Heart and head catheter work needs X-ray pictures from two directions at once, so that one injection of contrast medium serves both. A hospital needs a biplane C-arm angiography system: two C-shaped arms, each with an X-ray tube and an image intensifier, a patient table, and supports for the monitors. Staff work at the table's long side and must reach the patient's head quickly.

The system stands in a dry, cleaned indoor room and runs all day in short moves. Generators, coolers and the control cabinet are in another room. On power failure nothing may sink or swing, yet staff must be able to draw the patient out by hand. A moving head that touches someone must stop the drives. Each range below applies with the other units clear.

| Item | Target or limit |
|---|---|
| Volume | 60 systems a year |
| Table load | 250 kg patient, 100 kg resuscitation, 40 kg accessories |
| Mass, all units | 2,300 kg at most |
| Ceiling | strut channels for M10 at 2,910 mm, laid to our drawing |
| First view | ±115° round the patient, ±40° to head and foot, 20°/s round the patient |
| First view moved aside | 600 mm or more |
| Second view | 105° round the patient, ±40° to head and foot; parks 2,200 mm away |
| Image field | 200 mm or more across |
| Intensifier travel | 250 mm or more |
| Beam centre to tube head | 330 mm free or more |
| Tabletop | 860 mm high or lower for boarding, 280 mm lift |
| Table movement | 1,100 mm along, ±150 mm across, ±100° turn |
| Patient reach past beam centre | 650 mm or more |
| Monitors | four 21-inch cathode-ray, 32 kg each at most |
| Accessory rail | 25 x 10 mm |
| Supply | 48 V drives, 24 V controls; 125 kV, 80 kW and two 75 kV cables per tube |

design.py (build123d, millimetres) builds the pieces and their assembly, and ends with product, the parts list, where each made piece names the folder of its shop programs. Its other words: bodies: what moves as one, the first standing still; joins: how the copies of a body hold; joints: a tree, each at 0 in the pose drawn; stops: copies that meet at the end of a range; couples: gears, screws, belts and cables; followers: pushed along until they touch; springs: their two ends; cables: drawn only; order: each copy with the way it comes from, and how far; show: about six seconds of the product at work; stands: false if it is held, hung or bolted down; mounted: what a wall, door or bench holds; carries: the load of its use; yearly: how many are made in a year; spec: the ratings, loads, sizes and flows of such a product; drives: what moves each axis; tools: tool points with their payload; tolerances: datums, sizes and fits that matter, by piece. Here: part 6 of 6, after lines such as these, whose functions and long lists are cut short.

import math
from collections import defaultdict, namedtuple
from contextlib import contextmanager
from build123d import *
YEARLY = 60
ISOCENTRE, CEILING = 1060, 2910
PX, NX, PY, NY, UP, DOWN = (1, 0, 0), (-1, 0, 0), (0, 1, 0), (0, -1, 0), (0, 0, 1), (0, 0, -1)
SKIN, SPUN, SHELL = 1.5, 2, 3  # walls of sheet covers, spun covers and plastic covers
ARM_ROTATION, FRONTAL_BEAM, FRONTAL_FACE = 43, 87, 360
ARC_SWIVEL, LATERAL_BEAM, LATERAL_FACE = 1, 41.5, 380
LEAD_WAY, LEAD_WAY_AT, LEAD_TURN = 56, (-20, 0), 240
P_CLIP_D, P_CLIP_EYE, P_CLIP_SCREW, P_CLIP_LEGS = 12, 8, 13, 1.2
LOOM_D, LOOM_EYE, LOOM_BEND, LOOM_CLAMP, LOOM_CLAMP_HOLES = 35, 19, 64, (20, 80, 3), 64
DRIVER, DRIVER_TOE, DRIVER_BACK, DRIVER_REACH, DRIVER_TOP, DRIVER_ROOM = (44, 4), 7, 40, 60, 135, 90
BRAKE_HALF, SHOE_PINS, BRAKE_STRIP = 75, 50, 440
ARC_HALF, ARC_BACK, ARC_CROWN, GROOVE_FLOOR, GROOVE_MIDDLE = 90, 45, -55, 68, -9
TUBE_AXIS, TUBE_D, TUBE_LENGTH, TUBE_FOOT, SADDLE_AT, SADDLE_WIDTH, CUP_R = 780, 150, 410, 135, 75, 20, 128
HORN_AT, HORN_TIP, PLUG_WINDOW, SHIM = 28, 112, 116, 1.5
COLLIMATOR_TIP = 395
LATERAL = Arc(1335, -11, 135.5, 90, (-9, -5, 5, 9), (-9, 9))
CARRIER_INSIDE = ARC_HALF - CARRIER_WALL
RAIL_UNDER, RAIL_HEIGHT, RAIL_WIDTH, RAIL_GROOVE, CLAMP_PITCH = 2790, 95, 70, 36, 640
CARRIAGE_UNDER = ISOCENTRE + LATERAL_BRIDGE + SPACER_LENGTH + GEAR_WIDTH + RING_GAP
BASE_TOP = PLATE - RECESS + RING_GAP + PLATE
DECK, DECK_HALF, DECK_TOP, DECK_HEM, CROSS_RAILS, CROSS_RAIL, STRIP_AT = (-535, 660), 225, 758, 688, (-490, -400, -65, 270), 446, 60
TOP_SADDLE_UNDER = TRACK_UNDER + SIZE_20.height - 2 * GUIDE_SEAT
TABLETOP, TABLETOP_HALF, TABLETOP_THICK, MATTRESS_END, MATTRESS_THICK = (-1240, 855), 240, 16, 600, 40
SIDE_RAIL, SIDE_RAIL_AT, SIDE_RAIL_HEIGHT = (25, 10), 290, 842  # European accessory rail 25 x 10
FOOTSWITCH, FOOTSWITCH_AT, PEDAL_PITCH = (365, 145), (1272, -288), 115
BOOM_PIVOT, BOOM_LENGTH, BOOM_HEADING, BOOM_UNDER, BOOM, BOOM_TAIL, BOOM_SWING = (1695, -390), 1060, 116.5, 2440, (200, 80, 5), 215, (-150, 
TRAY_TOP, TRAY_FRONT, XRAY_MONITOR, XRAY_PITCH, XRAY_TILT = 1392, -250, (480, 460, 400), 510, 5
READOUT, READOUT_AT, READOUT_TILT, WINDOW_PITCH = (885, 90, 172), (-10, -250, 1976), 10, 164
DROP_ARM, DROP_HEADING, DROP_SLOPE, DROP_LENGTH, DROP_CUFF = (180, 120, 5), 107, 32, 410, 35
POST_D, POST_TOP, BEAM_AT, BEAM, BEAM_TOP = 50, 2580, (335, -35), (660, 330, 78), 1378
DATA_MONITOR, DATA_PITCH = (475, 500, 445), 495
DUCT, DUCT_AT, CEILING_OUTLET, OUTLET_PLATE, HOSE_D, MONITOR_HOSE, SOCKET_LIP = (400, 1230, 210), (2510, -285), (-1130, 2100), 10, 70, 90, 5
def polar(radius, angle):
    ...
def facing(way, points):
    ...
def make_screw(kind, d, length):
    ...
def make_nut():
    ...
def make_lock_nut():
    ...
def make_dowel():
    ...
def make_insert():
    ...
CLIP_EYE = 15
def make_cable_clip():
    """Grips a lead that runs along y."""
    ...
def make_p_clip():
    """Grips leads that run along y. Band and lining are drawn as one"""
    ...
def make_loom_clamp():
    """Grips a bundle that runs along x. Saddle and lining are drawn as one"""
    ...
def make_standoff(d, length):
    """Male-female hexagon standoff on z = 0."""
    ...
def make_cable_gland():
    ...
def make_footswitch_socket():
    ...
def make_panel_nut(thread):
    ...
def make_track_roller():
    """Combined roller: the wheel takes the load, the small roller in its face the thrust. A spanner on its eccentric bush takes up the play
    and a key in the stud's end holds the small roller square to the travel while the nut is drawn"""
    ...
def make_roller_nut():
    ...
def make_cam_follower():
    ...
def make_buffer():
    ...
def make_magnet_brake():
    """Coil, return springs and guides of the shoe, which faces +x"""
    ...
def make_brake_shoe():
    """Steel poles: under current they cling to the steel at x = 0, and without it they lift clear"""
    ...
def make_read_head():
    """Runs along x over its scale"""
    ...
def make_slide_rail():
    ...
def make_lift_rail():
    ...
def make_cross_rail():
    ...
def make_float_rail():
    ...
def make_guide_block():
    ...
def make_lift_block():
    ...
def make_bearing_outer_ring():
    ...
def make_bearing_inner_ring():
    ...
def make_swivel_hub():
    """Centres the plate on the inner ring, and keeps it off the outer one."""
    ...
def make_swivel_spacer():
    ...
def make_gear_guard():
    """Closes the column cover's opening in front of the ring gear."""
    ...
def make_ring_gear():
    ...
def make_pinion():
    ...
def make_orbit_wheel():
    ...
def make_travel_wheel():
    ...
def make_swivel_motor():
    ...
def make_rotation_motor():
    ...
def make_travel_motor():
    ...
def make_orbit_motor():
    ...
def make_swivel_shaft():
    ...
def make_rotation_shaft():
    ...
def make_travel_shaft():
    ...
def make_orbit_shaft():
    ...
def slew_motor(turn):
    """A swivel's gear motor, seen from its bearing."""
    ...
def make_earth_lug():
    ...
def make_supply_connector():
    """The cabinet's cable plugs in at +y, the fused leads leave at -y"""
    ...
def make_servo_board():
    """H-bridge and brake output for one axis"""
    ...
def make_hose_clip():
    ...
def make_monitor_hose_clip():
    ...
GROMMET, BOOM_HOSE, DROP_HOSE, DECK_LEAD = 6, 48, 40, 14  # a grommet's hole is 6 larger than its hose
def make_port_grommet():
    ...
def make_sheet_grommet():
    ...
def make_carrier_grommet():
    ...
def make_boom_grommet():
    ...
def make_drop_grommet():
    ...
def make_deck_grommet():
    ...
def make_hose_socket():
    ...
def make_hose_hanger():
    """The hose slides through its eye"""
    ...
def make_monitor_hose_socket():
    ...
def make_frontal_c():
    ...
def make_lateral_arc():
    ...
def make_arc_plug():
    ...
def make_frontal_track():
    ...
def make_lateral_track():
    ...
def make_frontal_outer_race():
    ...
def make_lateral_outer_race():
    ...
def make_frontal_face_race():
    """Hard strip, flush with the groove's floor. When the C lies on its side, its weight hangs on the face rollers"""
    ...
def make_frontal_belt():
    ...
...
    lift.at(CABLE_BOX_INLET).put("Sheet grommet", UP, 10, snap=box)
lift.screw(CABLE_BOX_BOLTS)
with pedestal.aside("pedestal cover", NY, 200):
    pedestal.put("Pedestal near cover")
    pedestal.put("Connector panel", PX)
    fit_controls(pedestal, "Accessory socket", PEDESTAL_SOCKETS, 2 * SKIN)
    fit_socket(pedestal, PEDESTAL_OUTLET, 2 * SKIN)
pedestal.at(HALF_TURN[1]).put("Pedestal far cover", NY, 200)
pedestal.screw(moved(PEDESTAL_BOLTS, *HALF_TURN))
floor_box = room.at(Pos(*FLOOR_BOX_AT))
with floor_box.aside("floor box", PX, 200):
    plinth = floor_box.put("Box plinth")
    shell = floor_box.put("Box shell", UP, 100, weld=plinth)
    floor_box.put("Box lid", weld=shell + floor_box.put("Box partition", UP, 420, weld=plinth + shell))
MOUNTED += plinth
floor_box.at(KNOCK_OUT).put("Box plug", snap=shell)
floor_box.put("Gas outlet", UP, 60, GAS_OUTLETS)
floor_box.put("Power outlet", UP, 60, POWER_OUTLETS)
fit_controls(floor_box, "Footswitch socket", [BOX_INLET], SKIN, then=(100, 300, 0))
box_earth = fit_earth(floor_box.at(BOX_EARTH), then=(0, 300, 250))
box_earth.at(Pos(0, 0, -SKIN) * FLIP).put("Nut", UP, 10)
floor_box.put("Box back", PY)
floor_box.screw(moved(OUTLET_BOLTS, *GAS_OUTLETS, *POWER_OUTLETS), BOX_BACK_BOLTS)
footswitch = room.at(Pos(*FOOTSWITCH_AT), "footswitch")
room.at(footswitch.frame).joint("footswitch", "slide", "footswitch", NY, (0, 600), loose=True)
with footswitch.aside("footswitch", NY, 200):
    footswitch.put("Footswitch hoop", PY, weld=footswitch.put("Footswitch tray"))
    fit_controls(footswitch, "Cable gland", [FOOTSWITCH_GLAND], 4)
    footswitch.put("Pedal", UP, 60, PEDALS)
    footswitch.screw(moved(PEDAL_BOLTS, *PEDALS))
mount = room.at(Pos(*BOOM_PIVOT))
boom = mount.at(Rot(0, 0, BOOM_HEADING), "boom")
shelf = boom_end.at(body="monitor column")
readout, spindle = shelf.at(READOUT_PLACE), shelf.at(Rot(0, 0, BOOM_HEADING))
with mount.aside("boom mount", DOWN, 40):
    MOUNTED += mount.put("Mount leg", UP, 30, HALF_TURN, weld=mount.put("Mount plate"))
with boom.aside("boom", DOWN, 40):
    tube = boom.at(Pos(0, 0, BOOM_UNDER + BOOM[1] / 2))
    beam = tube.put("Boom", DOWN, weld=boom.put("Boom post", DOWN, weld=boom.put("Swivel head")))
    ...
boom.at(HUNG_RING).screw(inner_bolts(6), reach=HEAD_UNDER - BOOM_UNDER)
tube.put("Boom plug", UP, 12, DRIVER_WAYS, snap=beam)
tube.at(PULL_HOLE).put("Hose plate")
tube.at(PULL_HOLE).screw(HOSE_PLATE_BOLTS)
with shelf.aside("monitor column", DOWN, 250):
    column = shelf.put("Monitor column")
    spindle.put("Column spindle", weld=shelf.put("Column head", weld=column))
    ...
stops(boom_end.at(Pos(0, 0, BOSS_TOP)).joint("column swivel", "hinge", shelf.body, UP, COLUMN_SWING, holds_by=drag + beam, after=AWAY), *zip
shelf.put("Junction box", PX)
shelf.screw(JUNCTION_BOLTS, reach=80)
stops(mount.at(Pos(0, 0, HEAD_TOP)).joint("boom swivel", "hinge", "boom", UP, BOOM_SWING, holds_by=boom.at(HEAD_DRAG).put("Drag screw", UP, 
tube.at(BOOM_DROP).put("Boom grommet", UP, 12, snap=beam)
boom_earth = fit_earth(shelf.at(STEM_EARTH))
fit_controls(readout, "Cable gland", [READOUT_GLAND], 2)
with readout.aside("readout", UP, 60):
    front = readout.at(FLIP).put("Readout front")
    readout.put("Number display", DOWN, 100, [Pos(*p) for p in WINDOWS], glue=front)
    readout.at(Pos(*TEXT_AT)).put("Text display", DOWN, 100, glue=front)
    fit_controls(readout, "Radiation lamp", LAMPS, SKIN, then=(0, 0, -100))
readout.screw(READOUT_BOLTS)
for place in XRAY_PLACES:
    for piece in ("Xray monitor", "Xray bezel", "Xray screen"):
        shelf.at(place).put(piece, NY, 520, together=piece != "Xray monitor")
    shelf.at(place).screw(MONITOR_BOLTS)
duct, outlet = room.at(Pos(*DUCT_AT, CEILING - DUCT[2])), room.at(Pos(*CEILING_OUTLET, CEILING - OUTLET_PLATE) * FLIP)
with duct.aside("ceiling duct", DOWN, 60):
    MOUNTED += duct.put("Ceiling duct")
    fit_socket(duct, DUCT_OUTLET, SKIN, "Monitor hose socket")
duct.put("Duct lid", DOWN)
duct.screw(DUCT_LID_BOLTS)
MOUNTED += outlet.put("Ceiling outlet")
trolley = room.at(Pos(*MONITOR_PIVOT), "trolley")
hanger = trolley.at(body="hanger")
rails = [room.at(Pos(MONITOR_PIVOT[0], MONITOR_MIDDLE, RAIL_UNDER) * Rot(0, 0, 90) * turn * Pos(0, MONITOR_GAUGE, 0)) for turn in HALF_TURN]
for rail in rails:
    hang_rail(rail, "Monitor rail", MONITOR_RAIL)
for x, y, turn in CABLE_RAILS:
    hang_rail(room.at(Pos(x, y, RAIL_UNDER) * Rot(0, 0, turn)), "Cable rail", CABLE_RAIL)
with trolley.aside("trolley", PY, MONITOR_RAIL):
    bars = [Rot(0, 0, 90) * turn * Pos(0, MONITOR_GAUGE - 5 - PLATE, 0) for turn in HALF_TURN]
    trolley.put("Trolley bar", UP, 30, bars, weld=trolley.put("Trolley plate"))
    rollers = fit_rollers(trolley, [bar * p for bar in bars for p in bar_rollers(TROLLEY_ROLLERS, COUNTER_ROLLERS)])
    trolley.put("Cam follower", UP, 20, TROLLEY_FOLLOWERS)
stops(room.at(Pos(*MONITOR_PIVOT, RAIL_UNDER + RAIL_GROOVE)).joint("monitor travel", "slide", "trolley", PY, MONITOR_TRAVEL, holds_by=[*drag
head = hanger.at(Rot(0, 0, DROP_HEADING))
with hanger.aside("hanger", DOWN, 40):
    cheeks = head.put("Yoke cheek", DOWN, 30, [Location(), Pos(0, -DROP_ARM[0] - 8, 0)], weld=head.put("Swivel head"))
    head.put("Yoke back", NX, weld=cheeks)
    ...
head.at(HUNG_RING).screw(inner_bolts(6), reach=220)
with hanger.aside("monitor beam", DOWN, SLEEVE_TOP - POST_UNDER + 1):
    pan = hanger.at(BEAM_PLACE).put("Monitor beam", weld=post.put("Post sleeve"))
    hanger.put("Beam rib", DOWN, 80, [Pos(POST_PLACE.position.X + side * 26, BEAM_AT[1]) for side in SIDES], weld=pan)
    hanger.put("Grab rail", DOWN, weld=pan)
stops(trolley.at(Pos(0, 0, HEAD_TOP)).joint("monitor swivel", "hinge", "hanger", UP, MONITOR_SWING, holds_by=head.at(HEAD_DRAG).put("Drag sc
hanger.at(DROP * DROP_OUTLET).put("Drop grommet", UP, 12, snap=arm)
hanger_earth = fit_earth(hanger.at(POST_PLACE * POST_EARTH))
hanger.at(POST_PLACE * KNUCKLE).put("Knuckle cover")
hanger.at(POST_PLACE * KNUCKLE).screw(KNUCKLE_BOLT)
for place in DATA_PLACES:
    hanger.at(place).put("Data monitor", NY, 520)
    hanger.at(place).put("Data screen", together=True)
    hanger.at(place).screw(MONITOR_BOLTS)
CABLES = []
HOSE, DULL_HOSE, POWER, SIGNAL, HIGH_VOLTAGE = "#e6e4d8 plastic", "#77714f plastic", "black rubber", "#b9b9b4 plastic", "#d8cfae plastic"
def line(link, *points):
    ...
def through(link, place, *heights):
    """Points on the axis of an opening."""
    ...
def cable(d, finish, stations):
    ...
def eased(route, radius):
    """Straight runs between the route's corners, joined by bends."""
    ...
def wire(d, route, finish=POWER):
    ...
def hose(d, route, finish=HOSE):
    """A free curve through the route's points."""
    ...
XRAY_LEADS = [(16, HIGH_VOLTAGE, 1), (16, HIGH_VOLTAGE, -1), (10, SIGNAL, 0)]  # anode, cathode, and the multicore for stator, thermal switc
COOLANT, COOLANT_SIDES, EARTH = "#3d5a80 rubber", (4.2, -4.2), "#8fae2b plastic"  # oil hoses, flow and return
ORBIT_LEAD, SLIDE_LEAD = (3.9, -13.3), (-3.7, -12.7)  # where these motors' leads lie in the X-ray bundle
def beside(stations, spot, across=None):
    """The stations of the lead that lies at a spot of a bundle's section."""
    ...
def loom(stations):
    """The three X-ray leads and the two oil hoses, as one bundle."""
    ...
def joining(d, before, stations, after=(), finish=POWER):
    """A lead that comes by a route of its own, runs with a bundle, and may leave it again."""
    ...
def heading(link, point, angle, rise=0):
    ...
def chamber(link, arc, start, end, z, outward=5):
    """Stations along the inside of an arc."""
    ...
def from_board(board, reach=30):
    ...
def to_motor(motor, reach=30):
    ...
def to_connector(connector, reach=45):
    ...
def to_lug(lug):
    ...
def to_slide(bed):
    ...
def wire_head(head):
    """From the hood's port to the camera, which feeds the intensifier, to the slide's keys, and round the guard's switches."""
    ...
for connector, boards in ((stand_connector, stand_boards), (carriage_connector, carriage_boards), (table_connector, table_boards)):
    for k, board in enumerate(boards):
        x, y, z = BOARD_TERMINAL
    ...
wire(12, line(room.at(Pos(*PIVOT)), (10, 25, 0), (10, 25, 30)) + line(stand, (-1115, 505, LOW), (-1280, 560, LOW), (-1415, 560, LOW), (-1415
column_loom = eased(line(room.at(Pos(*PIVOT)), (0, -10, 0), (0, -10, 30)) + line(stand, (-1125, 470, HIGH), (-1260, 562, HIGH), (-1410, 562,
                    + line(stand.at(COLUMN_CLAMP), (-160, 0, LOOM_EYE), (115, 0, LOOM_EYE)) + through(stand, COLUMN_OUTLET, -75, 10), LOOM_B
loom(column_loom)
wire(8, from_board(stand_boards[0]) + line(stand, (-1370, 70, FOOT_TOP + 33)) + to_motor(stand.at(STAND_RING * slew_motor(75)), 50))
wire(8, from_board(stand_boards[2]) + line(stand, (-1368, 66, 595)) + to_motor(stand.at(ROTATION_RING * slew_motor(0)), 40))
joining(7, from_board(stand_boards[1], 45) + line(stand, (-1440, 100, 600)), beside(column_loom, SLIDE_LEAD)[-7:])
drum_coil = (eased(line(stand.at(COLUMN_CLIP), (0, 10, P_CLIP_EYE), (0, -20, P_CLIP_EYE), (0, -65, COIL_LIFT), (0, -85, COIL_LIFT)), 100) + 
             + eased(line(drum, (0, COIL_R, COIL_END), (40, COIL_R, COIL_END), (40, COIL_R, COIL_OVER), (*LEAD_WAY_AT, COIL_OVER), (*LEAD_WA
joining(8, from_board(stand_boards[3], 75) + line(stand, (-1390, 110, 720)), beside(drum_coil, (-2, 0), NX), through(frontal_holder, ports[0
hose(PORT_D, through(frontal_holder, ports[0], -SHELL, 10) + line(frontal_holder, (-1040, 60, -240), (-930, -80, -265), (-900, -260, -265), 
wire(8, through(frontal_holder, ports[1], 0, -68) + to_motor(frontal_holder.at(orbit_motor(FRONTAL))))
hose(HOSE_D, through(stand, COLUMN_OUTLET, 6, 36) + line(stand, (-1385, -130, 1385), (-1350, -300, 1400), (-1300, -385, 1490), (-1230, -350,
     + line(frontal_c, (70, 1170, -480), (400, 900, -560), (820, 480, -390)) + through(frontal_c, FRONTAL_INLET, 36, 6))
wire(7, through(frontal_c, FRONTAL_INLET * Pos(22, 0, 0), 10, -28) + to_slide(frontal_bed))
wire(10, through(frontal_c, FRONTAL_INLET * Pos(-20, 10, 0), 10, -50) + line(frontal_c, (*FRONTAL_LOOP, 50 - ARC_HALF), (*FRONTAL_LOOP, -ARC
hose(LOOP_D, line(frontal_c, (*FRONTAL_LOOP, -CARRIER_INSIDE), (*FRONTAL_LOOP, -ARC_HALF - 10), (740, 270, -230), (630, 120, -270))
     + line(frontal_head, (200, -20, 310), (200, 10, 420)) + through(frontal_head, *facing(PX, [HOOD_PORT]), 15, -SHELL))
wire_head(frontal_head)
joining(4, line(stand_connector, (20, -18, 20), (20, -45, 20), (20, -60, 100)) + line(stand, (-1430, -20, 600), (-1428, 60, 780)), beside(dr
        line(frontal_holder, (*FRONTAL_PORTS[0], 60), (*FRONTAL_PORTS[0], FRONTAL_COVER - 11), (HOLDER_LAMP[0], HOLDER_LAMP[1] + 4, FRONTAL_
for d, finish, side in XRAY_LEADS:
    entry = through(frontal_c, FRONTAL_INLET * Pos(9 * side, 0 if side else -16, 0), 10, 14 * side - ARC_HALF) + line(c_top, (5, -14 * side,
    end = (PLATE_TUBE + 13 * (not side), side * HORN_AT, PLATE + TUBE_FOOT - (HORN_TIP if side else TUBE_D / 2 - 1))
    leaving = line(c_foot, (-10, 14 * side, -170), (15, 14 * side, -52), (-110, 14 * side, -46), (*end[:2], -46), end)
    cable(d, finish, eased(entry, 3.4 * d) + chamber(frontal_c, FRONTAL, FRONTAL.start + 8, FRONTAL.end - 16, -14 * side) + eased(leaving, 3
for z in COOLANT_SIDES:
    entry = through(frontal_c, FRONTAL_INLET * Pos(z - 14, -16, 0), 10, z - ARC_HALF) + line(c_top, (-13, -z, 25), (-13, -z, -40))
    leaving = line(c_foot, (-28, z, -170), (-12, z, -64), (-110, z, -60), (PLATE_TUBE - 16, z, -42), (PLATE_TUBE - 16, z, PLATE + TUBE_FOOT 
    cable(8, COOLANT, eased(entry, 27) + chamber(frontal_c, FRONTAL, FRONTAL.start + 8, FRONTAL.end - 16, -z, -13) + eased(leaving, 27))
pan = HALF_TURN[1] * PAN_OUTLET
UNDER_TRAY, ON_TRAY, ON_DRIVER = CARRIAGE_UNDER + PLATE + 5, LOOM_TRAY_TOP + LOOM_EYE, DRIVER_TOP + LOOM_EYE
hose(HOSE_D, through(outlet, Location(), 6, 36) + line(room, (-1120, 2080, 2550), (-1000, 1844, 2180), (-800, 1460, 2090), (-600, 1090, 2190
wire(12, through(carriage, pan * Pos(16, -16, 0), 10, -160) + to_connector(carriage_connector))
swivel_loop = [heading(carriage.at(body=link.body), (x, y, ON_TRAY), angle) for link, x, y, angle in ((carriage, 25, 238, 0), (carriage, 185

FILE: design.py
swivel_loom = (eased(through(carriage, pan, 10, -100) + line(carriage.at(TRAY_CLAMP), (-66, 0, LOOM_EYE), (-LOOM_CLAMP[0] / 2, 0, LOOM_EYE)), LOOM_BEND)
               + [heading(carriage.at(TRAY_CLAMP), (LOOM_CLAMP[0] / 2, 0, LOOM_EYE), 0)] + swivel_loop
               + eased(line(driver, (DRIVER_REACH + LOOM_CLAMP[0] / 2, 0, ON_DRIVER), (*LEAD_WAY_AT, ON_DRIVER), (*LEAD_WAY_AT, -87)) + line(lateral_holder, (-200, 1560, 20))
                       + through(far_cover, LATERAL_PORT, -170, 10), LOOM_BEND))
loom(swivel_loom)
UP_AND_OVER = [line(carriage.at(Pos(0, y, 0)), (230, 40, CARRIAGE_UNDER - 42), (230, 40, UNDER_TRAY)) for y in (-12, 0, 12)]
wire(8, from_board(carriage_boards[0]) + UP_AND_OVER[0] + line(carriage, (60, -110, UNDER_TRAY), (-130, -125, UNDER_TRAY), (-215, -280, ON_TRAY)) + to_motor(carriage.at(SWIVEL_RING * slew_motor(60)), 58))
joining(8, from_board(carriage_boards[1]) + UP_AND_OVER[1] + line(carriage, (0, 120, UNDER_TRAY), (-315, 120, UNDER_TRAY), (-315, 246, ON_TRAY + 5)), beside(swivel_loom, ORBIT_LEAD)[5:-7],
        line(driver, (-38, -13, 0), (-38, -13, -57)) + line(lateral_holder, (200, 1590, 35), (285, 1545, 20)) + to_motor(lateral_holder.at(orbit_motor(LATERAL)), 45))
joining(7, from_board(carriage_boards[2]) + UP_AND_OVER[2] + line(carriage, (0, 132, UNDER_TRAY), (-303, 132, UNDER_TRAY), (-303, 246, ON_TRAY - 5)), beside(swivel_loom, SLIDE_LEAD)[5:])
wire(8, from_board(carriage_boards[3]) + line(carriage, (310, -100, CARRIAGE_UNDER - 33)) + to_motor(carriage.at(TRAVEL_MOTOR), 50))
hose(HOSE_D, through(far_cover, LATERAL_PORT, 6, 36) + line(lateral_holder, (-440, 1470, -310), (-465, 1280, -320), (-330, 1175, -300), (-20, 1285, -260), (220, 1380, -225))
     + line(far_cover.at(HOSE_HANGER), (15, 0, HANGER_REACH), (-15, 0, HANGER_REACH)) + line(lateral_holder, (800, 1230, -225), (1200, 860, -250), (1680, 400, -290), (1950, 0, -290), (1673, -195, -260))
     + line(lateral_carrier, (1000, 930, 230), (1000, 640, 110)) + through(lateral_carrier, LATERAL_INLET, 36, 6))
wire(7, through(lateral_carrier, LATERAL_INLET * Pos(0, 23, 0), 10, -35) + line(lateral_carrier, (1040, 325, -66)) + to_slide(lateral_bed))
wire(10, through(lateral_carrier, LATERAL_INLET * Pos(20, 0, 0), 10, -30) + line(lateral_carrier, (*LATERAL_LOOP, 50 - ARC_HALF), (*LATERAL_LOOP, -ARC_HALF)), SIGNAL)
hose(LOOP_D, line(lateral_carrier, (*LATERAL_LOOP, -CARRIER_INSIDE), (*LATERAL_LOOP, -ARC_HALF - 10), (1060, 400, -190), (930, 430, -200))
     + line(lateral_head, (205, 260, 440)) + through(lateral_head, *facing(PX, [HOOD_PORT]), 15, -SHELL))
wire_head(lateral_head)
for d, finish, side in XRAY_LEADS:
    z = 14 * side
    entry = line(lateral_carrier, (930, 365, z), (930, 285, z), (1190, 330, z)) + line(lateral_carrier.at(LATERAL_FLANGE), (5, -z, 72), (5, -z, -40))
    y, across = (side * HORN_AT, 0) if side else (0, 32)
    leaving = line(arc_foot, (0, -z, -60), (0, -z, 40)) + line(lateral_arc, (BRACKET_BACK + 14, 700, -z), (BRACKET_BACK + 14, y, across), (-TUBE_AXIS - (HORN_TIP if side else 68), y, across))
    cable(d, finish, eased(entry, 3.4 * d) + chamber(lateral_arc, LATERAL, LATERAL.start + 8, LATERAL.end - 8, -z) + eased(leaving, 3.4 * d))
for z in COOLANT_SIDES:
    entry = line(lateral_carrier, (912, 365, z), (912, 270, z), (1190, 314, z)) + line(lateral_carrier.at(LATERAL_FLANGE), (-13, -z, 56), (-13, -z, -40))
    leaving = line(arc_foot, (-16, -z, -60), (-16, -z, 35)) + line(lateral_arc, (BRACKET_BACK + 34, 700, -z - 32), (BRACKET_BACK + 34, 0, -z - 32), (-TUBE_AXIS - 68 + z / 2, 0, -z - 32))
    cable(8, COOLANT, eased(entry, 27) + chamber(lateral_arc, LATERAL, LATERAL.start + 8, LATERAL.end - 8, -z, -13) + eased(leaving, 27))
wire(6, line(near_rail.at(SWITCH_BOX), (0, -50, 80), (0, RAIL_UNDER + SWITCH_BOX.position.Z - CEILING, 80)), SIGNAL)
for housing in (frontal_c.at(FRONTAL_TUBE), lateral_arc.at(LATERAL_TUBE)):  # on from the tube's terminals to its collimator
    wire(8, line(housing, (60, 45, 45), (TUBE_FOOT, 45, 45)), SIGNAL)
    wire(2, line(housing, (COLLIMATOR_TIP - 40, 49, 0), (COLLIMATOR_TIP - 20, 46, 0), (COLLIMATOR_TIP, 46, 0)), SIGNAL)
entry = line(lateral_carrier, (948, 365, 10), (948, 300, 10), (1190, 344, 10)) + line(lateral_carrier.at(LATERAL_FLANGE), (20, 0, 80), (20, 0, -40))
leaving = (line(arc_foot, (18, 0, -60), (18, 0, 35)) + line(lateral_arc, (BRACKET_BACK + 50, 700, 50)) + line(lateral_arc.at(BRACKET_CLIPS[1]), (0, -30, CLIP_EYE))
           + line(lateral_arc.at(BRACKET_CLIPS[0]), (0, 20, CLIP_EYE)) + through(lateral_arc, BRACKET_LAMP, -42, -14))
cable(5, SIGNAL, eased(entry, 17) + chamber(lateral_arc, LATERAL, LATERAL.start + 8, LATERAL.end - 8, 0, 20) + eased(leaving, 17))

# Table: up through the swivel; a hose takes the control lines to the lifted frame
# The supply lead rises free in the mast and turns down to its clip, so the swivel's twist spreads over the whole loop
mast_loop = line(pedestal, (-72, -15, MAST_LOOP)) + line(pedestal.at(MAST_CLIP), (0, MAST_CLIP.position.Z - MAST_LOOP, P_CLIP_EYE), (0, 0, P_CLIP_EYE))
mast_foot = line(pedestal.at(MAST_CLIP), (0, 0, P_CLIP_EYE), (0, 50, P_CLIP_EYE)) + line(pedestal, *[(x, y, BASE_TOP + 18) for x, y in ((25, -10), (95, 5), (135, 32))])
cable(12, POWER, eased(line(floor, (-25, -15, 0), (-25, -15, 25)) + mast_loop, 60) + eased(mast_foot + to_connector(table_connector, 43), 41)[1:])
wire(8, from_board(table_boards[0], 50) + line(pedestal, (220, -110, BASE_TOP + 6), (-140, -110, BASE_TOP + 6), (-140, -60, BASE_TOP + 6), (-140, -60, 389)) + through(pedestal, JACK * Pos(*JACK_PLUG), 60, 0))
wire(10, line(table_connector, (20, -18, 20), (20, -60, 20)) + line(pedestal, (270, 10, 255)) + through(pedestal, PEDESTAL_OUTLET, -45, 10), SIGNAL)
hose(HOSE_D, through(pedestal, PEDESTAL_OUTLET, 6, 36) + line(pedestal, (445, -65, 360), (452, -70, 180), (472, -68, 114), (526, -58, 90)) + line(lift, (580, -44, 114), (606, -20, 190), (590, 40, 390)) + through(lift, CABLE_BOX_OUTLET, 36, 6), DULL_HOSE)
for k, (piece, x, length, controls) in enumerate(MODULES):
    module = top.at(Pos(x, -SIDE_RAIL_AT, SIDE_RAIL_HEIGHT))
    slack = [(500 + 25 * k, -235, 600), (505 + 30 * k, -215, 350), (535 + 20 * k, -190, 130 + 30 * k), (620, -160, 130 + 30 * k), (610 + 8 * k, -150, 380), (550 + 10 * k, -150, 570), (550 + 10 * k, -150, 610), (550 + 10 * k, -60, 680)]
    hose(8, through(module, MODULE_GLAND, -9, 18) + line(module, (0.2 * (520 - x), -55, MODULE_UNDER - 100)) + line(lift, *slack) + through(lift, CABLE_BOX_OUTLET * Pos(10 * k - 10, 0, 0), -15, 10))
    if piece == "Collimator module":
        wire(2, through(module, MODULE_GLAND, -9, -20) + through(module, Pos(*KEYPAD_AT, MODULE_TOP), -30, 0), SIGNAL)
    for place in sum(controls.values(), []):
        wire(2, through(module, MODULE_GLAND, -9, -20) + through(module, place, -42, -30), SIGNAL)
for pedal in PEDALS[:2]:
    wire(5, line(footswitch.at(pedal), (40, 30, 10), (PEDAL_PITCH - 40, 30, 10)), SIGNAL)
hose(8, line(footswitch, (PEDAL_PITCH + 40, 33, 30), (PEDAL_PITCH + 52, 41, 30)) + through(footswitch, FOOTSWITCH_GLAND, -9, 18) + line(room, (1560, -230, 5), (1660, -190, 5), (1720, -80, 5), (1650, 170, 5), (1680, 270, 5), (1760, 170, 5), (1820, 20, 90)) + through(floor_box, BOX_INLET, 60, 40), SIGNAL)
wire(5, line(table_connector, (30, -18, 20), (30, -40, 20)) + line(pedestal, (225, -90, 190), (182, -90, 180), (182, 0, 165)) + through(lock, Location(), LOCK_PLUG + 22, LOCK_PLUG), SIGNAL)
wire(4, line(table_connector, (35, -18, 20), (35, -34, 20)) + line(pedestal, (225, -96, 182), (176, -96, 172)) + through(pedestal, SWIVEL_SENSOR, SENSOR_PLUG + 30, SENSOR_PLUG), SIGNAL)
for place in PEDESTAL_SOCKETS:
    wire(4, line(pedestal, (270, -35, 390)) + through(pedestal, place, -40, -14), SIGNAL)
first, second = (cross.at(place) for place in CROSS_BRAKES)
fixed, moving, z = DECK_CLIP.position.X, CROSS_CLIP.position.X, DECK_TOP + CLIP_EYE
loop = line(lift, (fixed, 100, z)) + line(cross, (moving, 100, z))  # it rolls between deck and cross plate over the whole float
wire(5, through(lift, CABLE_BOX_OUTLET, 10, -60) + line(lift, (560, DECK_WAY[1], 715), (*DECK_WAY, 715), (*DECK_WAY, z)) + loop
     + line(cross, (moving, -65, z), (moving, -110, CROSS_TOP - 5)) + line(second, (-24, -110, 5), (-24, -BRAKE_HALF, 5)), SIGNAL)
wire(4, line(first, (-12, BRAKE_HALF, 5), (-12, BRAKE_HALF + 20, 5)) + line(second, (-12, -BRAKE_HALF - 20, 5), (-12, -BRAKE_HALF, 5)), SIGNAL)
wire(3, line(cross, (240, -110, CROSS_TOP - 5)) + line(cross.at(CROSS_READER), (-50, 0, 10), (-18, 0, 10)), SIGNAL)
far, near = (top.at(place) for place in FLOAT_BRAKES)
x, z = FRAME_WAY
way_in = through(top.at(Pos(MODULES[0][1], -SIDE_RAIL_AT, SIDE_RAIL_HEIGHT)), MODULE_GLAND, 14, 36) + line(top, (x - 30, -330, 752), (x - 30, -330, z), (x, -290, z), (x, -194, z))
wire(5, way_in + line(top, (x, -194, TOP_SADDLE_UNDER - 13)) + line(near, (-19, BRAKE_HALF, 13)), SIGNAL)
wire(5, line(near, (-43, 0, 5)) + line(far, (-43, 0, 5)), SIGNAL)
wire(3, line(near, (-43, 5, 5)) + line(top.at(FLOAT_READER), (40, 0, 5), (18, 0, 5)), SIGNAL)
wire(4, way_in[:1] + [(body, p - Vector(5, 0, 0)) for body, p in way_in[1:]] + line(top, (x - 5, -184, TOP_SADDLE_UNDER - 3)) + to_lug(top_earth), EARTH)

# Floor box: its outlets are fed from the floor duct
for k, place in enumerate(POWER_OUTLETS):
    wire(10, line(floor_box, (50 - 15 * k, 10, 0), (50 - 15 * k, 10, place.position.Z)) + through(floor_box, place, -45))
for riser, place in zip(GAS_RISERS, GAS_OUTLETS):
    wire(12, line(floor_box, (*riser, 0), (*riser, place.position.Z)) + through(floor_box, place, -45), SIGNAL)
wire(6, line(floor_box, (-50, 0, 0), (-50, 0, BOX_INLET.position.Z)) + through(floor_box, BOX_INLET, -18), SIGNAL)
wire(4, line(floor_box, (-40, 40, 0), (-40, 40, 60)) + to_lug(box_earth), EARTH)

# Monitors
hose(MONITOR_HOSE, through(duct, DUCT_OUTLET, 6, 36) + line(room, (2450, -170, 2400), (2440, -220, 2130), (2360, -310, 1965), (2220, -390, 1935), (2080, -420, 2040), (2050, -430, 2300))
     + line(boom, (-200, -280, 2540), (-190, -150, 2655)) + through(tube, BOOM_OUTLET, 36, 6))
wire(14, through(tube, BOOM_OUTLET, 10, -58) + through(tube, BOOM_DROP, -58, 0))
hose(BOOM_HOSE, through(tube, BOOM_DROP, -BOOM[2], 15) + line(shelf, (105, -115, 2270), (250, -10, 2110), (360, 240, 1970), (360, 340, 1800), (360, 345, 1770)))
for place in XRAY_PLACES:
    wire(8, line(shelf, (360, 345, 1770), (360, 345, 1690)) + through(shelf, place * monitor_face(XRAY_MONITOR, XRAY_TILT), -XRAY_MONITOR[1] - 70, -XRAY_MONITOR[1]))
wire(8, line(shelf, (250, -10, 2110), (125, 5, JUNCTION_UNDER - 45), (125, 5, JUNCTION_UNDER)), SIGNAL)
wire(8, line(shelf, (95, 5, JUNCTION_UNDER), (95, 5, JUNCTION_UNDER - 60)) + through(readout, READOUT_GLAND, 80, 14 - READOUT[1]), SIGNAL)
for lead in [through(readout, Pos(*p), -40, -16) for p in WINDOWS] + [through(readout, lamp, -50, -30) for lamp in LAMPS]:
    wire(3, through(readout, Pos(*TEXT_AT), -16, -40) + lead, SIGNAL)
turns = [(*polar(158, a), HEAD_TOP - 45) for a in (0, -45, -90, -135, -180)]
# The data monitors' hose leaves the ceiling beyond the trolley's travel; its bight there pays out what the swivel winds on
bight = line(room, (1850, 2730, CEILING), (1850, 2730, CEILING - 20), (1850, 2762, 2812), (1850, 2840, 2780), (1883, 2920, 2770), (1963, 2953, 2760), (2043, 2920, 2750), (2076, 2840, 2745), (2076, 2755, 2745))
hose(30, bight + line(room, (2076, 1730, 2745), (2100, 1100, 2740)) + line(trolley, *turns[:2]) + line(hanger, *turns[2:])
     + line(head, (0, 165, HEAD_UNDER - 170), (-20, 60, HEAD_UNDER - 200), (-30, 0, HEAD_UNDER - 90)) + line(hanger.at(DROP), (20, -20, 5), (DROP_LENGTH - 220, -40, 5), (DROP_LENGTH - 90, -40, 5)) + through(hanger, DROP * DROP_OUTLET, -15, 0), POWER)
hose(DROP_HOSE, through(hanger, DROP * DROP_OUTLET, -DROP_ARM[2], DROP_CUFF, DROP_CUFF + 5) + line(hanger, (-40, 350, 2120), (-30, 345, 2015), (15, 325, 1965), (58, 300, 2015), (90, 270, 2165), (138, 255, 2215), (190, 250, 2160), (250, 270, 1890), (300, 290, 1780), (305, 290, 1760)))
for place in DATA_PLACES:
    wire(8, line(hanger, (305, 290, 1760), (315, 290, 1680)) + through(hanger, place * monitor_face(DATA_MONITOR, 0), -DATA_MONITOR[1] - 70, -DATA_MONITOR[1]))

wire(4, line(shelf, (360, 345, 1770), (360, 345, 1720), (0, 345, 1645)) + to_lug(boom_earth), EARTH)
wire(4, line(hanger, (305, 290, 1760), (BEAM_AT[0], 290, 1645)) + to_lug(hanger_earth), EARTH)


def copies(piece, shape):
    return [place * shape for place in PLACES[piece]]


if __name__ == "__main__":
    assembly = Compound(children=[
        *copies("Stand floor plate", make_stand_floor_plate()),  # Stand floor plate
        *copies("Ring gear", make_ring_gear()),  # Ring gear
        *copies("Bearing outer ring", make_bearing_outer_ring()),  # Bearing outer ring
        *copies("Bearing inner ring", make_bearing_inner_ring()),  # Bearing inner ring
        *copies("Swivel hub", make_swivel_hub()),  # Swivel hub
        *copies("Stand foot", make_stand_foot()),  # Stand foot
        *copies("Base skirt", make_base_skirt()),  # Base skirt
        *copies("Column shoe", make_column_shoe()),  # Column shoe
        *copies("Column plate", make_column_plate()),  # Column plate
        *copies("Column cable side", make_column_cable_side()),  # Column cable side
        *copies("Column side", make_column_side()),  # Column side
        *copies("Column shelf", make_column_shelf()),  # Column shelf
        *copies("Hose boss", make_hose_boss()),  # Hose boss
        *copies("Foot rib", make_foot_rib()),  # Foot rib
        *copies("Swivel motor", make_swivel_motor()),  # Swivel motor
        *copies("Swivel shaft", make_swivel_shaft()),  # Swivel shaft
        *copies("Pinion", make_pinion()),  # Pinion
        *copies("Foot lid", make_foot_lid()),  # Foot lid
        *copies("Servo board", make_servo_board()),  # Servo board
        *copies("Supply connector", make_supply_connector()),  # Supply connector
        *copies("Earth lug", make_earth_lug()),  # Earth lug
        *copies("Column near cover", make_column_near_cover()),  # Column near cover
        *copies("Column far cover", make_column_far_cover()),  # Column far cover
        *copies("Holder bridge", make_holder_bridge()),  # Holder bridge
        *copies("Frontal C", make_frontal_c()),  # Frontal C
        *copies("Frontal track", make_frontal_track()),  # Frontal track
        *copies("Frontal outer race", make_frontal_outer_race()),  # Frontal outer race
        *copies("Frontal face race", make_frontal_face_race()),  # Frontal face race
        *copies("Dowel", make_dowel()),  # Dowel
        *copies("Frontal cheek", make_frontal_cheek()),  # Frontal cheek
        *copies("Track roller", make_track_roller()),  # Track roller
        *copies("Roller nut", make_roller_nut()),  # Roller nut
        *copies("Orbit motor", make_orbit_motor()),  # Orbit motor
        *copies("Orbit shaft", make_orbit_shaft()),  # Orbit shaft
        *copies("Orbit wheel", make_orbit_wheel()),  # Orbit wheel
        *copies("Orbit idler", make_orbit_idler()),  # Orbit idler
        *copies("Frontal belt", make_frontal_belt()),  # Frontal belt
        *copies("Frontal belt loop", make_frontal_belt_loop()),  # Frontal belt loop
        *copies("Belt clamp", make_belt_clamp()),  # Belt clamp
        *copies("Swivel spacer", make_swivel_spacer()),  # Swivel spacer
        *copies("Gear guard", make_gear_guard()),  # Gear guard
        *copies("Frontal near cover", make_frontal_near_cover()),  # Frontal near cover
        *copies("Pilot lamp", make_pilot_lamp()),  # Pilot lamp
        *copies("Frontal far cover", make_frontal_far_cover()),  # Frontal far cover
        *copies("Port grommet", make_port_grommet()),  # Port grommet
        *copies("Rotation motor", make_rotation_motor()),  # Rotation motor
        *copies("Rotation shaft", make_rotation_shaft()),  # Rotation shaft
        *copies("Column back", make_column_back()),  # Column back
        *copies("Column cap", make_column_cap()),  # Column cap
        *copies("Hose socket", make_hose_socket()),  # Hose socket
        *copies("Hose clip", make_hose_clip()),  # Hose clip
        *copies("Carrier flange", make_carrier_flange()),  # Carrier flange
        *copies("Frontal carrier side", make_frontal_carrier_side()),  # Frontal carrier side
        *copies("Frontal carrier hose side", make_frontal_carrier_hose_side()),  # Frontal carrier hose side
        *copies("Frontal carrier nose", make_frontal_carrier_nose()),  # Frontal carrier nose
        *copies("Frontal carrier tail", make_frontal_carrier_tail()),  # Frontal carrier tail
        *copies("Carrier grommet", make_carrier_grommet()),  # Carrier grommet
        *copies("Slide bed", make_slide_bed()),  # Slide bed
        *copies("Slide rail", make_slide_rail()),  # Slide rail
        *copies("Guide block", make_guide_block()),  # Guide block
        *copies("Motor lug", make_motor_lug()),  # Motor lug
        *copies("Intensifier saddle", make_intensifier_saddle()),  # Intensifier saddle
        *copies("Nut lug", make_nut_lug()),  # Nut lug
        *copies("Slide motor", make_slide_motor()),  # Slide motor
        *copies("Slide screw", make_slide_screw()),  # Slide screw
        *copies("Slide nut", make_slide_nut()),  # Slide nut
        *copies("Intensifier can", make_intensifier_can()),  # Intensifier can
        *copies("Intensifier tube", make_intensifier_tube()),  # Intensifier tube
        *copies("Switch block", make_switch_block()),  # Switch block
        *copies("Insert", make_insert()),  # Insert
        *copies("Guard switch", make_guard_switch()),  # Guard switch
        *copies("Switch plunger", make_switch_plunger()),  # Switch plunger
        *copies("Guard spring", make_guard_spring()),  # Guard spring
        *copies("Guard ring", make_guard_ring()),  # Guard ring
        *copies("Scatter grid", make_scatter_grid()),  # Scatter grid
        *copies("Camera", make_camera()),  # Camera
        *copies("Hood wall", make_hood_wall()),  # Hood wall
        *copies("Hood side", make_hood_side()),  # Hood side
        *copies("Hood top", make_hood_top()),  # Hood top
        *copies("Hood dome", make_hood_dome()),  # Hood dome
        *copies("Sheet grommet", make_sheet_grommet()),  # Sheet grommet
        *copies("Slide key", make_slide_key()),  # Slide key
        *copies("Tube plate", make_tube_plate()),  # Tube plate
        *copies("Saddle shim", make_saddle_shim()),  # Saddle shim
        *copies("Tube saddle", make_tube_saddle()),  # Tube saddle
        *copies("Frontal tube", make_frontal_tube()),  # Frontal tube
        *copies("Tube cap", make_tube_cap()),  # Tube cap
        *copies("Anode cup", make_anode_cup()),  # Anode cup
        *copies("Cathode cup", make_cathode_cup()),  # Cathode cup
        *copies("Collimator", make_collimator()),  # Collimator
        *copies("Port washer", make_port_washer()),  # Port washer
        *copies("Collimator cover", make_collimator_cover()),  # Collimator cover
        *copies("Contact pad", make_contact_pad()),  # Contact pad
        *copies("Tube duct", make_tube_duct()),  # Tube duct
        *copies("Arc rail", make_arc_rail()),  # Arc rail
        *copies("Ceiling block", make_ceiling_block()),  # Ceiling block
        *copies("Lateral arc", make_lateral_arc()),  # Lateral arc
        *copies("Lateral track", make_lateral_track()),  # Lateral track
        *copies("Lateral outer race", make_lateral_outer_race()),  # Lateral outer race
        *copies("Arc plug", make_arc_plug()),  # Arc plug
        *copies("Lateral cheek", make_lateral_cheek()),  # Lateral cheek
        *copies("Lateral belt", make_lateral_belt()),  # Lateral belt
        *copies("Lateral belt loop", make_lateral_belt_loop()),  # Lateral belt loop
        *copies("Carriage plate", make_carriage_plate()),  # Carriage plate
        *copies("Carriage bar", make_carriage_bar()),  # Carriage bar
        *copies("Guide arm", make_guide_arm()),  # Guide arm
        *copies("Cam follower", make_cam_follower()),  # Cam follower
        *copies("Travel motor", make_travel_motor()),  # Travel motor
        *copies("Travel shaft", make_travel_shaft()),  # Travel shaft
        *copies("Travel wheel", make_travel_wheel()),  # Travel wheel
        *copies("Travel idler", make_travel_idler()),  # Travel idler
        *copies("Lateral near cover", make_lateral_near_cover()),  # Lateral near cover
        *copies("Hose bar spacer", make_hose_bar_spacer()),  # Hose bar spacer
        *copies("Hose bar", make_hose_bar()),  # Hose bar
        *copies("Lateral far cover", make_lateral_far_cover()),  # Lateral far cover
        *copies("Cover tie", make_cover_tie()),  # Cover tie
        *copies("Hose hanger", make_hose_hanger()),  # Hose hanger
        *copies("Carriage pan", make_carriage_pan()),  # Carriage pan
        *copies("Carriage hose pan", make_carriage_hose_pan()),  # Carriage hose pan
        *copies("Switch flag", make_switch_flag()),  # Switch flag
        *copies("Nut", make_nut()),  # Nut
        *copies("Travel belt", make_travel_belt()),  # Travel belt
        *copies("Travel belt loop", make_travel_belt_loop()),  # Travel belt loop
        *copies("Travel belt clamp", make_travel_belt_clamp()),  # Travel belt clamp
        *copies("Position switch", make_position_switch()),  # Position switch
        *copies("Buffer", make_buffer()),  # Buffer
        *copies("Rail cap", make_rail_cap()),  # Rail cap
        *copies("Lateral carrier side", make_lateral_carrier_side()),  # Lateral carrier side
        *copies("Lateral carrier hose side", make_lateral_carrier_hose_side()),  # Lateral carrier hose side
        *copies("Lateral carrier nose", make_lateral_carrier_nose()),  # Lateral carrier nose
        *copies("Lateral carrier tail", make_lateral_carrier_tail()),  # Lateral carrier tail
        *copies("Lateral carrier hatch", make_lateral_carrier_hatch()),  # Lateral carrier hatch
        *copies("Bracket flange", make_bracket_flange()),  # Bracket flange
        *copies("Tube bracket", make_tube_bracket()),  # Tube bracket
        *copies("Cable clip", make_cable_clip()),  # Cable clip
        *copies("Drum foot", make_drum_foot()),  # Drum foot
        *copies("Drum tube", make_drum_tube()),  # Drum tube
        *copies("Drum flange", make_drum_flange()),  # Drum flange
        *copies("Drum end", make_drum_end()),  # Drum end
        *copies("P-clip", make_p_clip()),  # P-clip
        *copies("Loom driver", make_loom_driver()),  # Loom driver
        *copies("Loom tray", make_loom_tray()),  # Loom tray
        *copies("Loom clamp", make_loom_clamp()),  # Loom clamp
        *copies("Lateral tube", make_lateral_tube()),  # Lateral tube
        *copies("Lateral tube cup", make_lateral_tube_cup()),  # Lateral tube cup
        *copies("Bracket cover", make_bracket_cover()),  # Bracket cover
        *copies("Table floor plate", make_table_floor_plate()),  # Table floor plate
        *copies("Pedestal base", make_pedestal_base()),  # Pedestal base
        *copies("Mast", make_mast()),  # Mast
        *copies("Board stand", make_board_stand()),  # Board stand
        *copies("Lid post", make_lid_post()),  # Lid post
        *copies("Swivel lock", make_swivel_lock()),  # Swivel lock
        *copies("Lock pin", make_lock_pin()),  # Lock pin
        *copies("Swivel sensor", make_swivel_sensor()),  # Swivel sensor
        *copies("Lift rail", make_lift_rail()),  # Lift rail
        *copies("Lift block", make_lift_block()),  # Lift block
        *copies("Lift jack", make_lift_jack()),  # Lift jack
        *copies("Lift screw", make_lift_screw()),  # Lift screw
        *copies("Lift nut", make_lift_nut()),  # Lift nut
        *copies("Lift side", make_lift_side()),  # Lift side
        *copies("Nut shelf", make_nut_shelf()),  # Nut shelf
        *copies("Lift web", make_lift_web()),  # Lift web
        *copies("Lift stop", make_lift_stop()),  # Lift stop
        *copies("Lift near side", make_lift_near_side()),  # Lift near side
        *copies("Pedestal lid", make_pedestal_lid()),  # Pedestal lid
        *copies("Lift deck", make_lift_deck()),  # Lift deck
        *copies("Deck rib", make_deck_rib()),  # Deck rib
        *copies("Brake strip", make_brake_strip()),  # Brake strip
        *copies("Deck grommet", make_deck_grommet()),  # Deck grommet
        *copies("Cross scale", make_cross_scale()),  # Cross scale
        *copies("Cross rail", make_cross_rail()),  # Cross rail
        *copies("Cross plate", make_cross_plate()),  # Cross plate
        *copies("Float track", make_float_track()),  # Float track
        *copies("Magnet brake", make_magnet_brake()),  # Magnet brake
        *copies("Brake shoe", make_brake_shoe()),  # Brake shoe
        *copies("Read head", make_read_head()),  # Read head
        *copies("Float rail", make_float_rail()),  # Float rail
        *copies("Float scale", make_float_scale()),  # Float scale
        *copies("Frame plate", make_frame_plate()),  # Frame plate
        *copies("Frame bar", make_frame_bar()),  # Frame bar
        *copies("Frame end", make_frame_end()),  # Frame end
        *copies("Saddle web", make_saddle_web()),  # Saddle web
        *copies("Top saddle", make_top_saddle()),  # Top saddle
        *copies("Foot handle", make_foot_handle()),  # Foot handle
        *copies("Tabletop", make_tabletop()),  # Tabletop
        *copies("Hoop plate", make_hoop_plate()),  # Hoop plate
        *copies("Head hoop", make_head_hoop()),  # Head hoop
        *copies("Foot sheet", make_foot_sheet()),  # Foot sheet
        *copies("Mattress", make_mattress()),  # Mattress
        *copies("Pillow", make_pillow()),  # Pillow
        *copies("Rail spacer", make_rail_spacer()),  # Rail spacer
        *copies("Accessory rail", make_accessory_rail()),  # Accessory rail
        *copies("End rail", make_end_rail()),  # End rail
        *copies("Table module", make_table_module()),  # Table module
        *copies("Rail clamp", make_rail_clamp()),  # Rail clamp
        *copies("Mushroom grip", make_mushroom_grip()),  # Mushroom grip
        *copies("Stop button", make_stop_button()),  # Stop button
        *copies("Short module lid", make_short_module_lid()),  # Short module lid
        *copies("Cable gland", make_cable_gland()),  # Cable gland
        *copies("Thumb screw", make_thumb_screw()),  # Thumb screw
        *copies("Stand module", make_stand_module()),  # Stand module
        *copies("Joystick", make_joystick()),  # Joystick
        *copies("Small joystick", make_small_joystick()),  # Small joystick
        *copies("Long module lid", make_long_module_lid()),  # Long module lid
        *copies("Collimator module", make_collimator_module()),  # Collimator module
        *copies("Keypad", make_keypad()),  # Keypad

        *copies("Arm board", make_arm_board()),  # Arm board
        *copies("Cable box", make_cable_box()),  # Cable box
        *copies("Swivel grip", make_swivel_grip()),  # Swivel grip
        *copies("Pedestal near cover", make_pedestal_near_cover()),  # Pedestal near cover
        *copies("Connector panel", make_connector_panel()),  # Connector panel
        *copies("Accessory socket", make_accessory_socket()),  # Accessory socket
        *copies("Pedestal far cover", make_pedestal_far_cover()),  # Pedestal far cover
        *copies("Box plinth", make_box_plinth()),  # Box plinth
        *copies("Box shell", make_box_shell()),  # Box shell
        *copies("Box partition", make_box_partition()),  # Box partition
        *copies("Box lid", make_box_lid()),  # Box lid
        *copies("Box plug", make_box_plug()),  # Box plug
        *copies("Gas outlet", make_gas_outlet()),  # Gas outlet
        *copies("Power outlet", make_power_outlet()),  # Power outlet
        *copies("Footswitch socket", make_footswitch_socket()),  # Footswitch socket
        *copies("Box back", make_box_back()),  # Box back
        *copies("Footswitch tray", make_footswitch_tray()),  # Footswitch tray
        *copies("Footswitch hoop", make_footswitch_hoop()),  # Footswitch hoop
        *copies("Pedal", make_pedal()),  # Pedal
        *copies("Mount plate", make_mount_plate()),  # Mount plate
        *copies("Mount leg", make_mount_leg()),  # Mount leg
        *copies("Swivel head", make_swivel_head()),  # Swivel head
        *copies("Boom post", make_boom_post()),  # Boom post
        *copies("Boom", make_boom()),  # Boom
        *copies("Boom cap", make_boom_cap()),  # Boom cap
        *copies("Spindle boss", make_spindle_boss()),  # Spindle boss
        *copies("Column neck", make_column_neck()),  # Column neck
        *copies("Column bush", make_column_bush()),  # Column bush
        *copies("Boom plug", make_boom_plug()),  # Boom plug
        *copies("Hose plate", make_hose_plate()),  # Hose plate
        *copies("Monitor column", make_monitor_column()),  # Monitor column
        *copies("Column head", make_column_head()),  # Column head
        *copies("Column spindle", make_column_spindle()),  # Column spindle
        *copies("Tray stem", make_tray_stem()),  # Tray stem
        *copies("Stem foot", make_stem_foot()),  # Stem foot
        *copies("Monitor tray", make_monitor_tray()),  # Monitor tray
        *copies("Tray beam", make_tray_beam()),  # Tray beam
        *copies("Tray rail", make_tray_rail()),  # Tray rail
        *copies("Readout arm", make_readout_arm()),  # Readout arm
        *copies("Readout back", make_readout_back()),  # Readout back
        *copies("Spindle collar", make_spindle_collar()),  # Spindle collar
        *copies("Drag screw", make_drag_screw()),  # Drag screw
        *copies("Junction box", make_junction_box()),  # Junction box
        *copies("Mount cover", make_mount_cover()),  # Mount cover
        *copies("Monitor hose socket", make_monitor_hose_socket()),  # Monitor hose socket
        *copies("Monitor hose clip", make_monitor_hose_clip()),  # Monitor hose clip
        *copies("Boom grommet", make_boom_grommet()),  # Boom grommet
        *copies("Xray monitor", make_xray_monitor()),  # Xray monitor
        *copies("Xray bezel", make_xray_bezel()),  # Xray bezel
        *copies("Xray screen", make_xray_screen()),  # Xray screen
        *copies("Readout front", make_readout_front()),  # Readout front
        *copies("Number display", make_number_display()),  # Number display
        *copies("Text display", make_text_display()),  # Text display
        *copies("Radiation lamp", make_radiation_lamp()),  # Radiation lamp
        *copies("Ceiling duct", make_ceiling_duct()),  # Ceiling duct
        *copies("Duct lid", make_duct_lid()),  # Duct lid
        *copies("Ceiling outlet", make_ceiling_outlet()),  # Ceiling outlet
        *copies("Monitor rail", make_monitor_rail()),  # Monitor rail
        *copies("Cable rail", make_cable_rail()),  # Cable rail
        *copies("Trolley plate", make_trolley_plate()),  # Trolley plate
        *copies("Trolley bar", make_trolley_bar()),  # Trolley bar
        *copies("Yoke cheek", make_yoke_cheek()),  # Yoke cheek
        *copies("Yoke back", make_yoke_back()),  # Yoke back
        *copies("Drop arm", make_drop_arm()),  # Drop arm
        *copies("Drop arm cap", make_drop_arm_cap()),  # Drop arm cap
        *copies("Cross link", make_cross_link()),  # Cross link
        *copies("Monitor post", make_monitor_post()),  # Monitor post
        *copies("Post sleeve", make_post_sleeve()),  # Post sleeve
        *copies("Monitor beam", make_monitor_beam()),  # Monitor beam
        *copies("Beam rib", make_beam_rib()),  # Beam rib
        *copies("Grab rail", make_grab_rail()),  # Grab rail
        *copies("Lock nut", make_lock_nut()),  # Lock nut
        *copies("Drop grommet", make_drop_grommet()),  # Drop grommet
        *copies("Knuckle cover", make_knuckle_cover()),  # Knuckle cover
        *copies("Data monitor", make_data_monitor()),  # Data monitor
        *copies("Data screen", make_data_screen()),  # Data screen
        *copies("Button screw 4x10", make_screw("Button screw", 4, 10)),  # Button screw 4x10
        *copies("Button screw 4x12", make_screw("Button screw", 4, 12)),  # Button screw 4x12
        *copies("Button screw 4x16", make_screw("Button screw", 4, 16)),  # Button screw 4x16
        *copies("Button screw 4x20", make_screw("Button screw", 4, 20)),  # Button screw 4x20
        *copies("Button screw 5x12", make_screw("Button screw", 5, 12)),  # Button screw 5x12
        *copies("Button screw 5x16", make_screw("Button screw", 5, 16)),  # Button screw 5x16
        *copies("Button screw 6x20", make_screw("Button screw", 6, 20)),  # Button screw 6x20
        *copies("Panel nut 8", make_panel_nut(8)),  # Panel nut 8
        *copies("Panel nut 16", make_panel_nut(16)),  # Panel nut 16
        *copies("Panel nut 22", make_panel_nut(22)),  # Panel nut 22
        *copies("Screw 3x6", make_screw("Screw", 3, 6)),  # Screw 3x6
        *copies("Screw 4x8", make_screw("Screw", 4, 8)),  # Screw 4x8
        *copies("Screw 4x12", make_screw("Screw", 4, 12)),  # Screw 4x12
        *copies("Screw 5x8", make_screw("Screw", 5, 8)),  # Screw 5x8
        *copies("Screw 5x10", make_screw("Screw", 5, 10)),  # Screw 5x10
        *copies("Screw 5x16", make_screw("Screw", 5, 16)),  # Screw 5x16
        *copies("Screw 5x20", make_screw("Screw", 5, 20)),  # Screw 5x20
        *copies("Screw 5x25", make_screw("Screw", 5, 25)),  # Screw 5x25
        *copies("Screw 5x30", make_screw("Screw", 5, 30)),  # Screw 5x30
        *copies("Screw 6x16", make_screw("Screw", 6, 16)),  # Screw 6x16
        *copies("Screw 6x20", make_screw("Screw", 6, 20)),  # Screw 6x20
        *copies("Screw 6x25", make_screw("Screw", 6, 25)),  # Screw 6x25
        *copies("Screw 6x30", make_screw("Screw", 6, 30)),  # Screw 6x30
        *copies("Screw 6x70", make_screw("Screw", 6, 70)),  # Screw 6x70
        *copies("Screw 8x20", make_screw("Screw", 8, 20)),  # Screw 8x20
        *copies("Screw 8x25", make_screw("Screw", 8, 25)),  # Screw 8x25
        *copies("Screw 8x30", make_screw("Screw", 8, 30)),  # Screw 8x30
        *copies("Screw 8x35", make_screw("Screw", 8, 35)),  # Screw 8x35
        *copies("Screw 8x40", make_screw("Screw", 8, 40)),  # Screw 8x40
        *copies("Screw 8x45", make_screw("Screw", 8, 45)),  # Screw 8x45
        *copies("Screw 8x55", make_screw("Screw", 8, 55)),  # Screw 8x55
        *copies("Screw 8x75", make_screw("Screw", 8, 75)),  # Screw 8x75
        *copies("Screw 8x100", make_screw("Screw", 8, 100)),  # Screw 8x100
        *copies("Screw 10x25", make_screw("Screw", 10, 25)),  # Screw 10x25
        *copies("Screw 10x30", make_screw("Screw", 10, 30)),  # Screw 10x30
        *copies("Screw 10x65", make_screw("Screw", 10, 65)),  # Screw 10x65
        *copies("Set screw 6x10", make_screw("Set screw", 6, 10)),  # Set screw 6x10
        *copies("Standoff 3x8", make_standoff(3, 8)),  # Standoff 3x8
        *copies("Standoff 3x25", make_standoff(3, 25)),  # Standoff 3x25
        *copies("Standoff 4x12", make_standoff(4, 12)),  # Standoff 4x12
        *copies("Standoff 4x25", make_standoff(4, 25)),  # Standoff 4x25
        *copies("Standoff 4x32", make_standoff(4, 32)),  # Standoff 4x32
        *copies("Sunk screw 6x45", make_screw("Sunk screw", 6, 45)),  # Sunk screw 6x45
        *copies("Tapping screw 3_5x9_5", make_screw("Tapping screw", 3.5, 9.5)),  # Tapping screw 3_5x9_5
        *copies("Tapping screw 3_5x32", make_screw("Tapping screw", 3.5, 32)),  # Tapping screw 3_5x32
    ])

product = {
    "name": "Biplane C-arm angiography system",
    "yearly": YEARLY,
    "pieces": {**{piece: {"folder": piece.lower().replace(" ", "_"), "material": material, "finish": finish} for material, finish, pieces in MADE for piece in pieces.split(", ")},
               **BOUGHT, **FASTENERS},
    # Pedals, joysticks, buttons, idlers and rollers move inside themselves, but each is drawn as one piece
    "bodies": BODIES,
    # Welds are MIG or TIG fillets. Cap screws are class 12.9; screws and studs in metal go in with medium-strength threadlocker.
    # The cross rails are levelled on the deck with foils, which are not drawn
    # The face rollers are set to each arc's own width with foils, behind the rollers or at the ends of the idlers' axles; these are not drawn
    # Rails and blocks of lift and top are aligned in their slots; steel foils then fill the room beside them, and are not drawn
    "joins": JOINS,
    # Each pair is bolted up, its dowel holes are reamed 6 H7 through both pieces, and it is marked to stay a pair.
    "tolerances": {"together": [["Frontal C", "Carrier flange"], ["Frontal C", "Tube plate"], ["Lateral arc", "Carrier flange"], ["Lateral arc", "Bracket flange"],
                                ["Lift web", "Lift side"], ["Lift web", "Lift near side"]]},
    # The controller keeps the arms and the table apart by the motors' encoders, the floats' scales and the swivel's sensor; "after" parks the others instead
    # The monitor supports have no sensors: the operator keeps them clear, and they slip on their drag screws if an arm meets them.
    # The footswitch only lies on the floor, and goes any way that its lead allows
    # The springs inside the lock, the brakes and the guard's switches are not drawn
    # Two magnet brakes hold each float, 800 N together; "holds_by" names one of them
    # Without current both floats run free, so that the patient can be drawn out by hand.
    "joints": JOINTS,
    "stops": STOPS,
    "springs": SPRINGS,
    "followers": FOLLOWERS,
    "couples": COUPLES,
    "drives": DRIVES,
    # Each arm carries only its own tube and intensifier, and a sterile drape; the table, 250 kg of patient, 100 of resuscitation and 40 of accessories.
    "tools": [{"on": f"Intensifier can-{k}", "at": head.point(0, 0, 0), "payload_kg": 1} for k, head in ((1, frontal_head), (2, lateral_head))]
             + [{"on": "Tabletop-1", "at": on_top.point(TABLETOP[0] + 820, 0, 0), "payload_kg": 390}],
    # Generators, coolers and the control cabinet stand in the equipment room; the cables end at the floor and ceiling ducts.
    # 48 V, 40 A to each unit: cabinet with its brake chopper, drive contactor, duct, Supply connector, a 15 A fuse, Servo board (H-bridge, 10 A, limited to its plugs' 12 A).
    #   One hybrid lead from each board carries its motor, its spring brake (48 V, 0.25 A) and its encoder (5 V):
    #   boards 1 to 4, in the column: stand swivel (5 A at peak), frontal slide (7 A), arm rotation (12 A), frontal orbit (12 A);
    #   boards 5 to 8, in the carriage: arc swivel (5 A), lateral orbit (12 A), lateral slide (7 A), ceiling travel (9 A);
    #   board 9, in the pedestal: table lift (12 A).
    # 24 V, 10 A from the cabinet: collimators by the X-ray multicores, cameras, intensifiers and slide keys by the loop hoses,
    #   swivel lock (freed by a key of the keypad) and its sensor from the pedestal's connector, magnet brakes, read heads, joysticks and keypad by the table's hose,
    #   pedals by the floor box, position switch from the ceiling, readout by the boom's hose, pilot lamps by the arms' leads.
    # Stop chain, 24 V: both stop buttons, the guards' eight switches (by the loop hoses) and both contact pads (by the X-ray multicores) lie in series with a safety relay.
    #   It holds the drive contactor, and every board's gate drivers and brake output; when the chain opens, all brakes fall in, whatever the processors do.
    #   A held key of the keypad bridges guards and pads, but not the buttons, to back away at creep speed.
    # 125 kV, 80 kW from each generator: two 75 kV cables and the stator's multicore to each tube; two oil hoses take its heat to the cooler.
    # 230 V, 3 A, fused in the cabinet, and video: to the four monitors through the boom's and the trolley's hoses. The building feeds and fuses the floor box.
    # Earth: a lug of its own on column, carriage, pedestal, top frame, floor box and both monitor supports; each arc through its tube's housing.
    # Leads and oil hoses that cross a joint are of drag-chain grade, for constant flexing down to 5 diameters.
    # Inside a corrugated hose the leads are not drawn one by one
    "cables": CABLES,
    "order": ORDER[0],
    "show": [{"move": {**FLOAT_FREE, "float along": -450, "table lift": 40}, "seconds": 0.8},
             {"move": {**dict.fromkeys(FLOAT_FREE, 0), "arm rotation": ARM_ROTATION, "lateral orbit": -LATERAL_BEAM}, "seconds": 1.3},
             {"move": {"frontal slide": -155, "lateral slide": -90}, "seconds": 0.6},
             {"move": {"frontal orbit": -22, "arc swivel": 18, "frontal slide": 0, "lateral slide": 0}, "seconds": 1},
             {"move": {**FLOAT_FREE, "frontal orbit": 0, "arc swivel": 0, "float along": 300, "table lift": -60}, "seconds": 0.8},
             {"move": {"ceiling travel": -2300}, "seconds": 1.2},
             {"move": {"stand swivel": 35}, "seconds": 0.7}],
    "carries": [{"on": ["Tabletop-1"], "newtons": 3830}],
    "stands": False,
    "mounted": MOUNTED,
    "spec": {"grams": 2011000, "volts": 48},
}
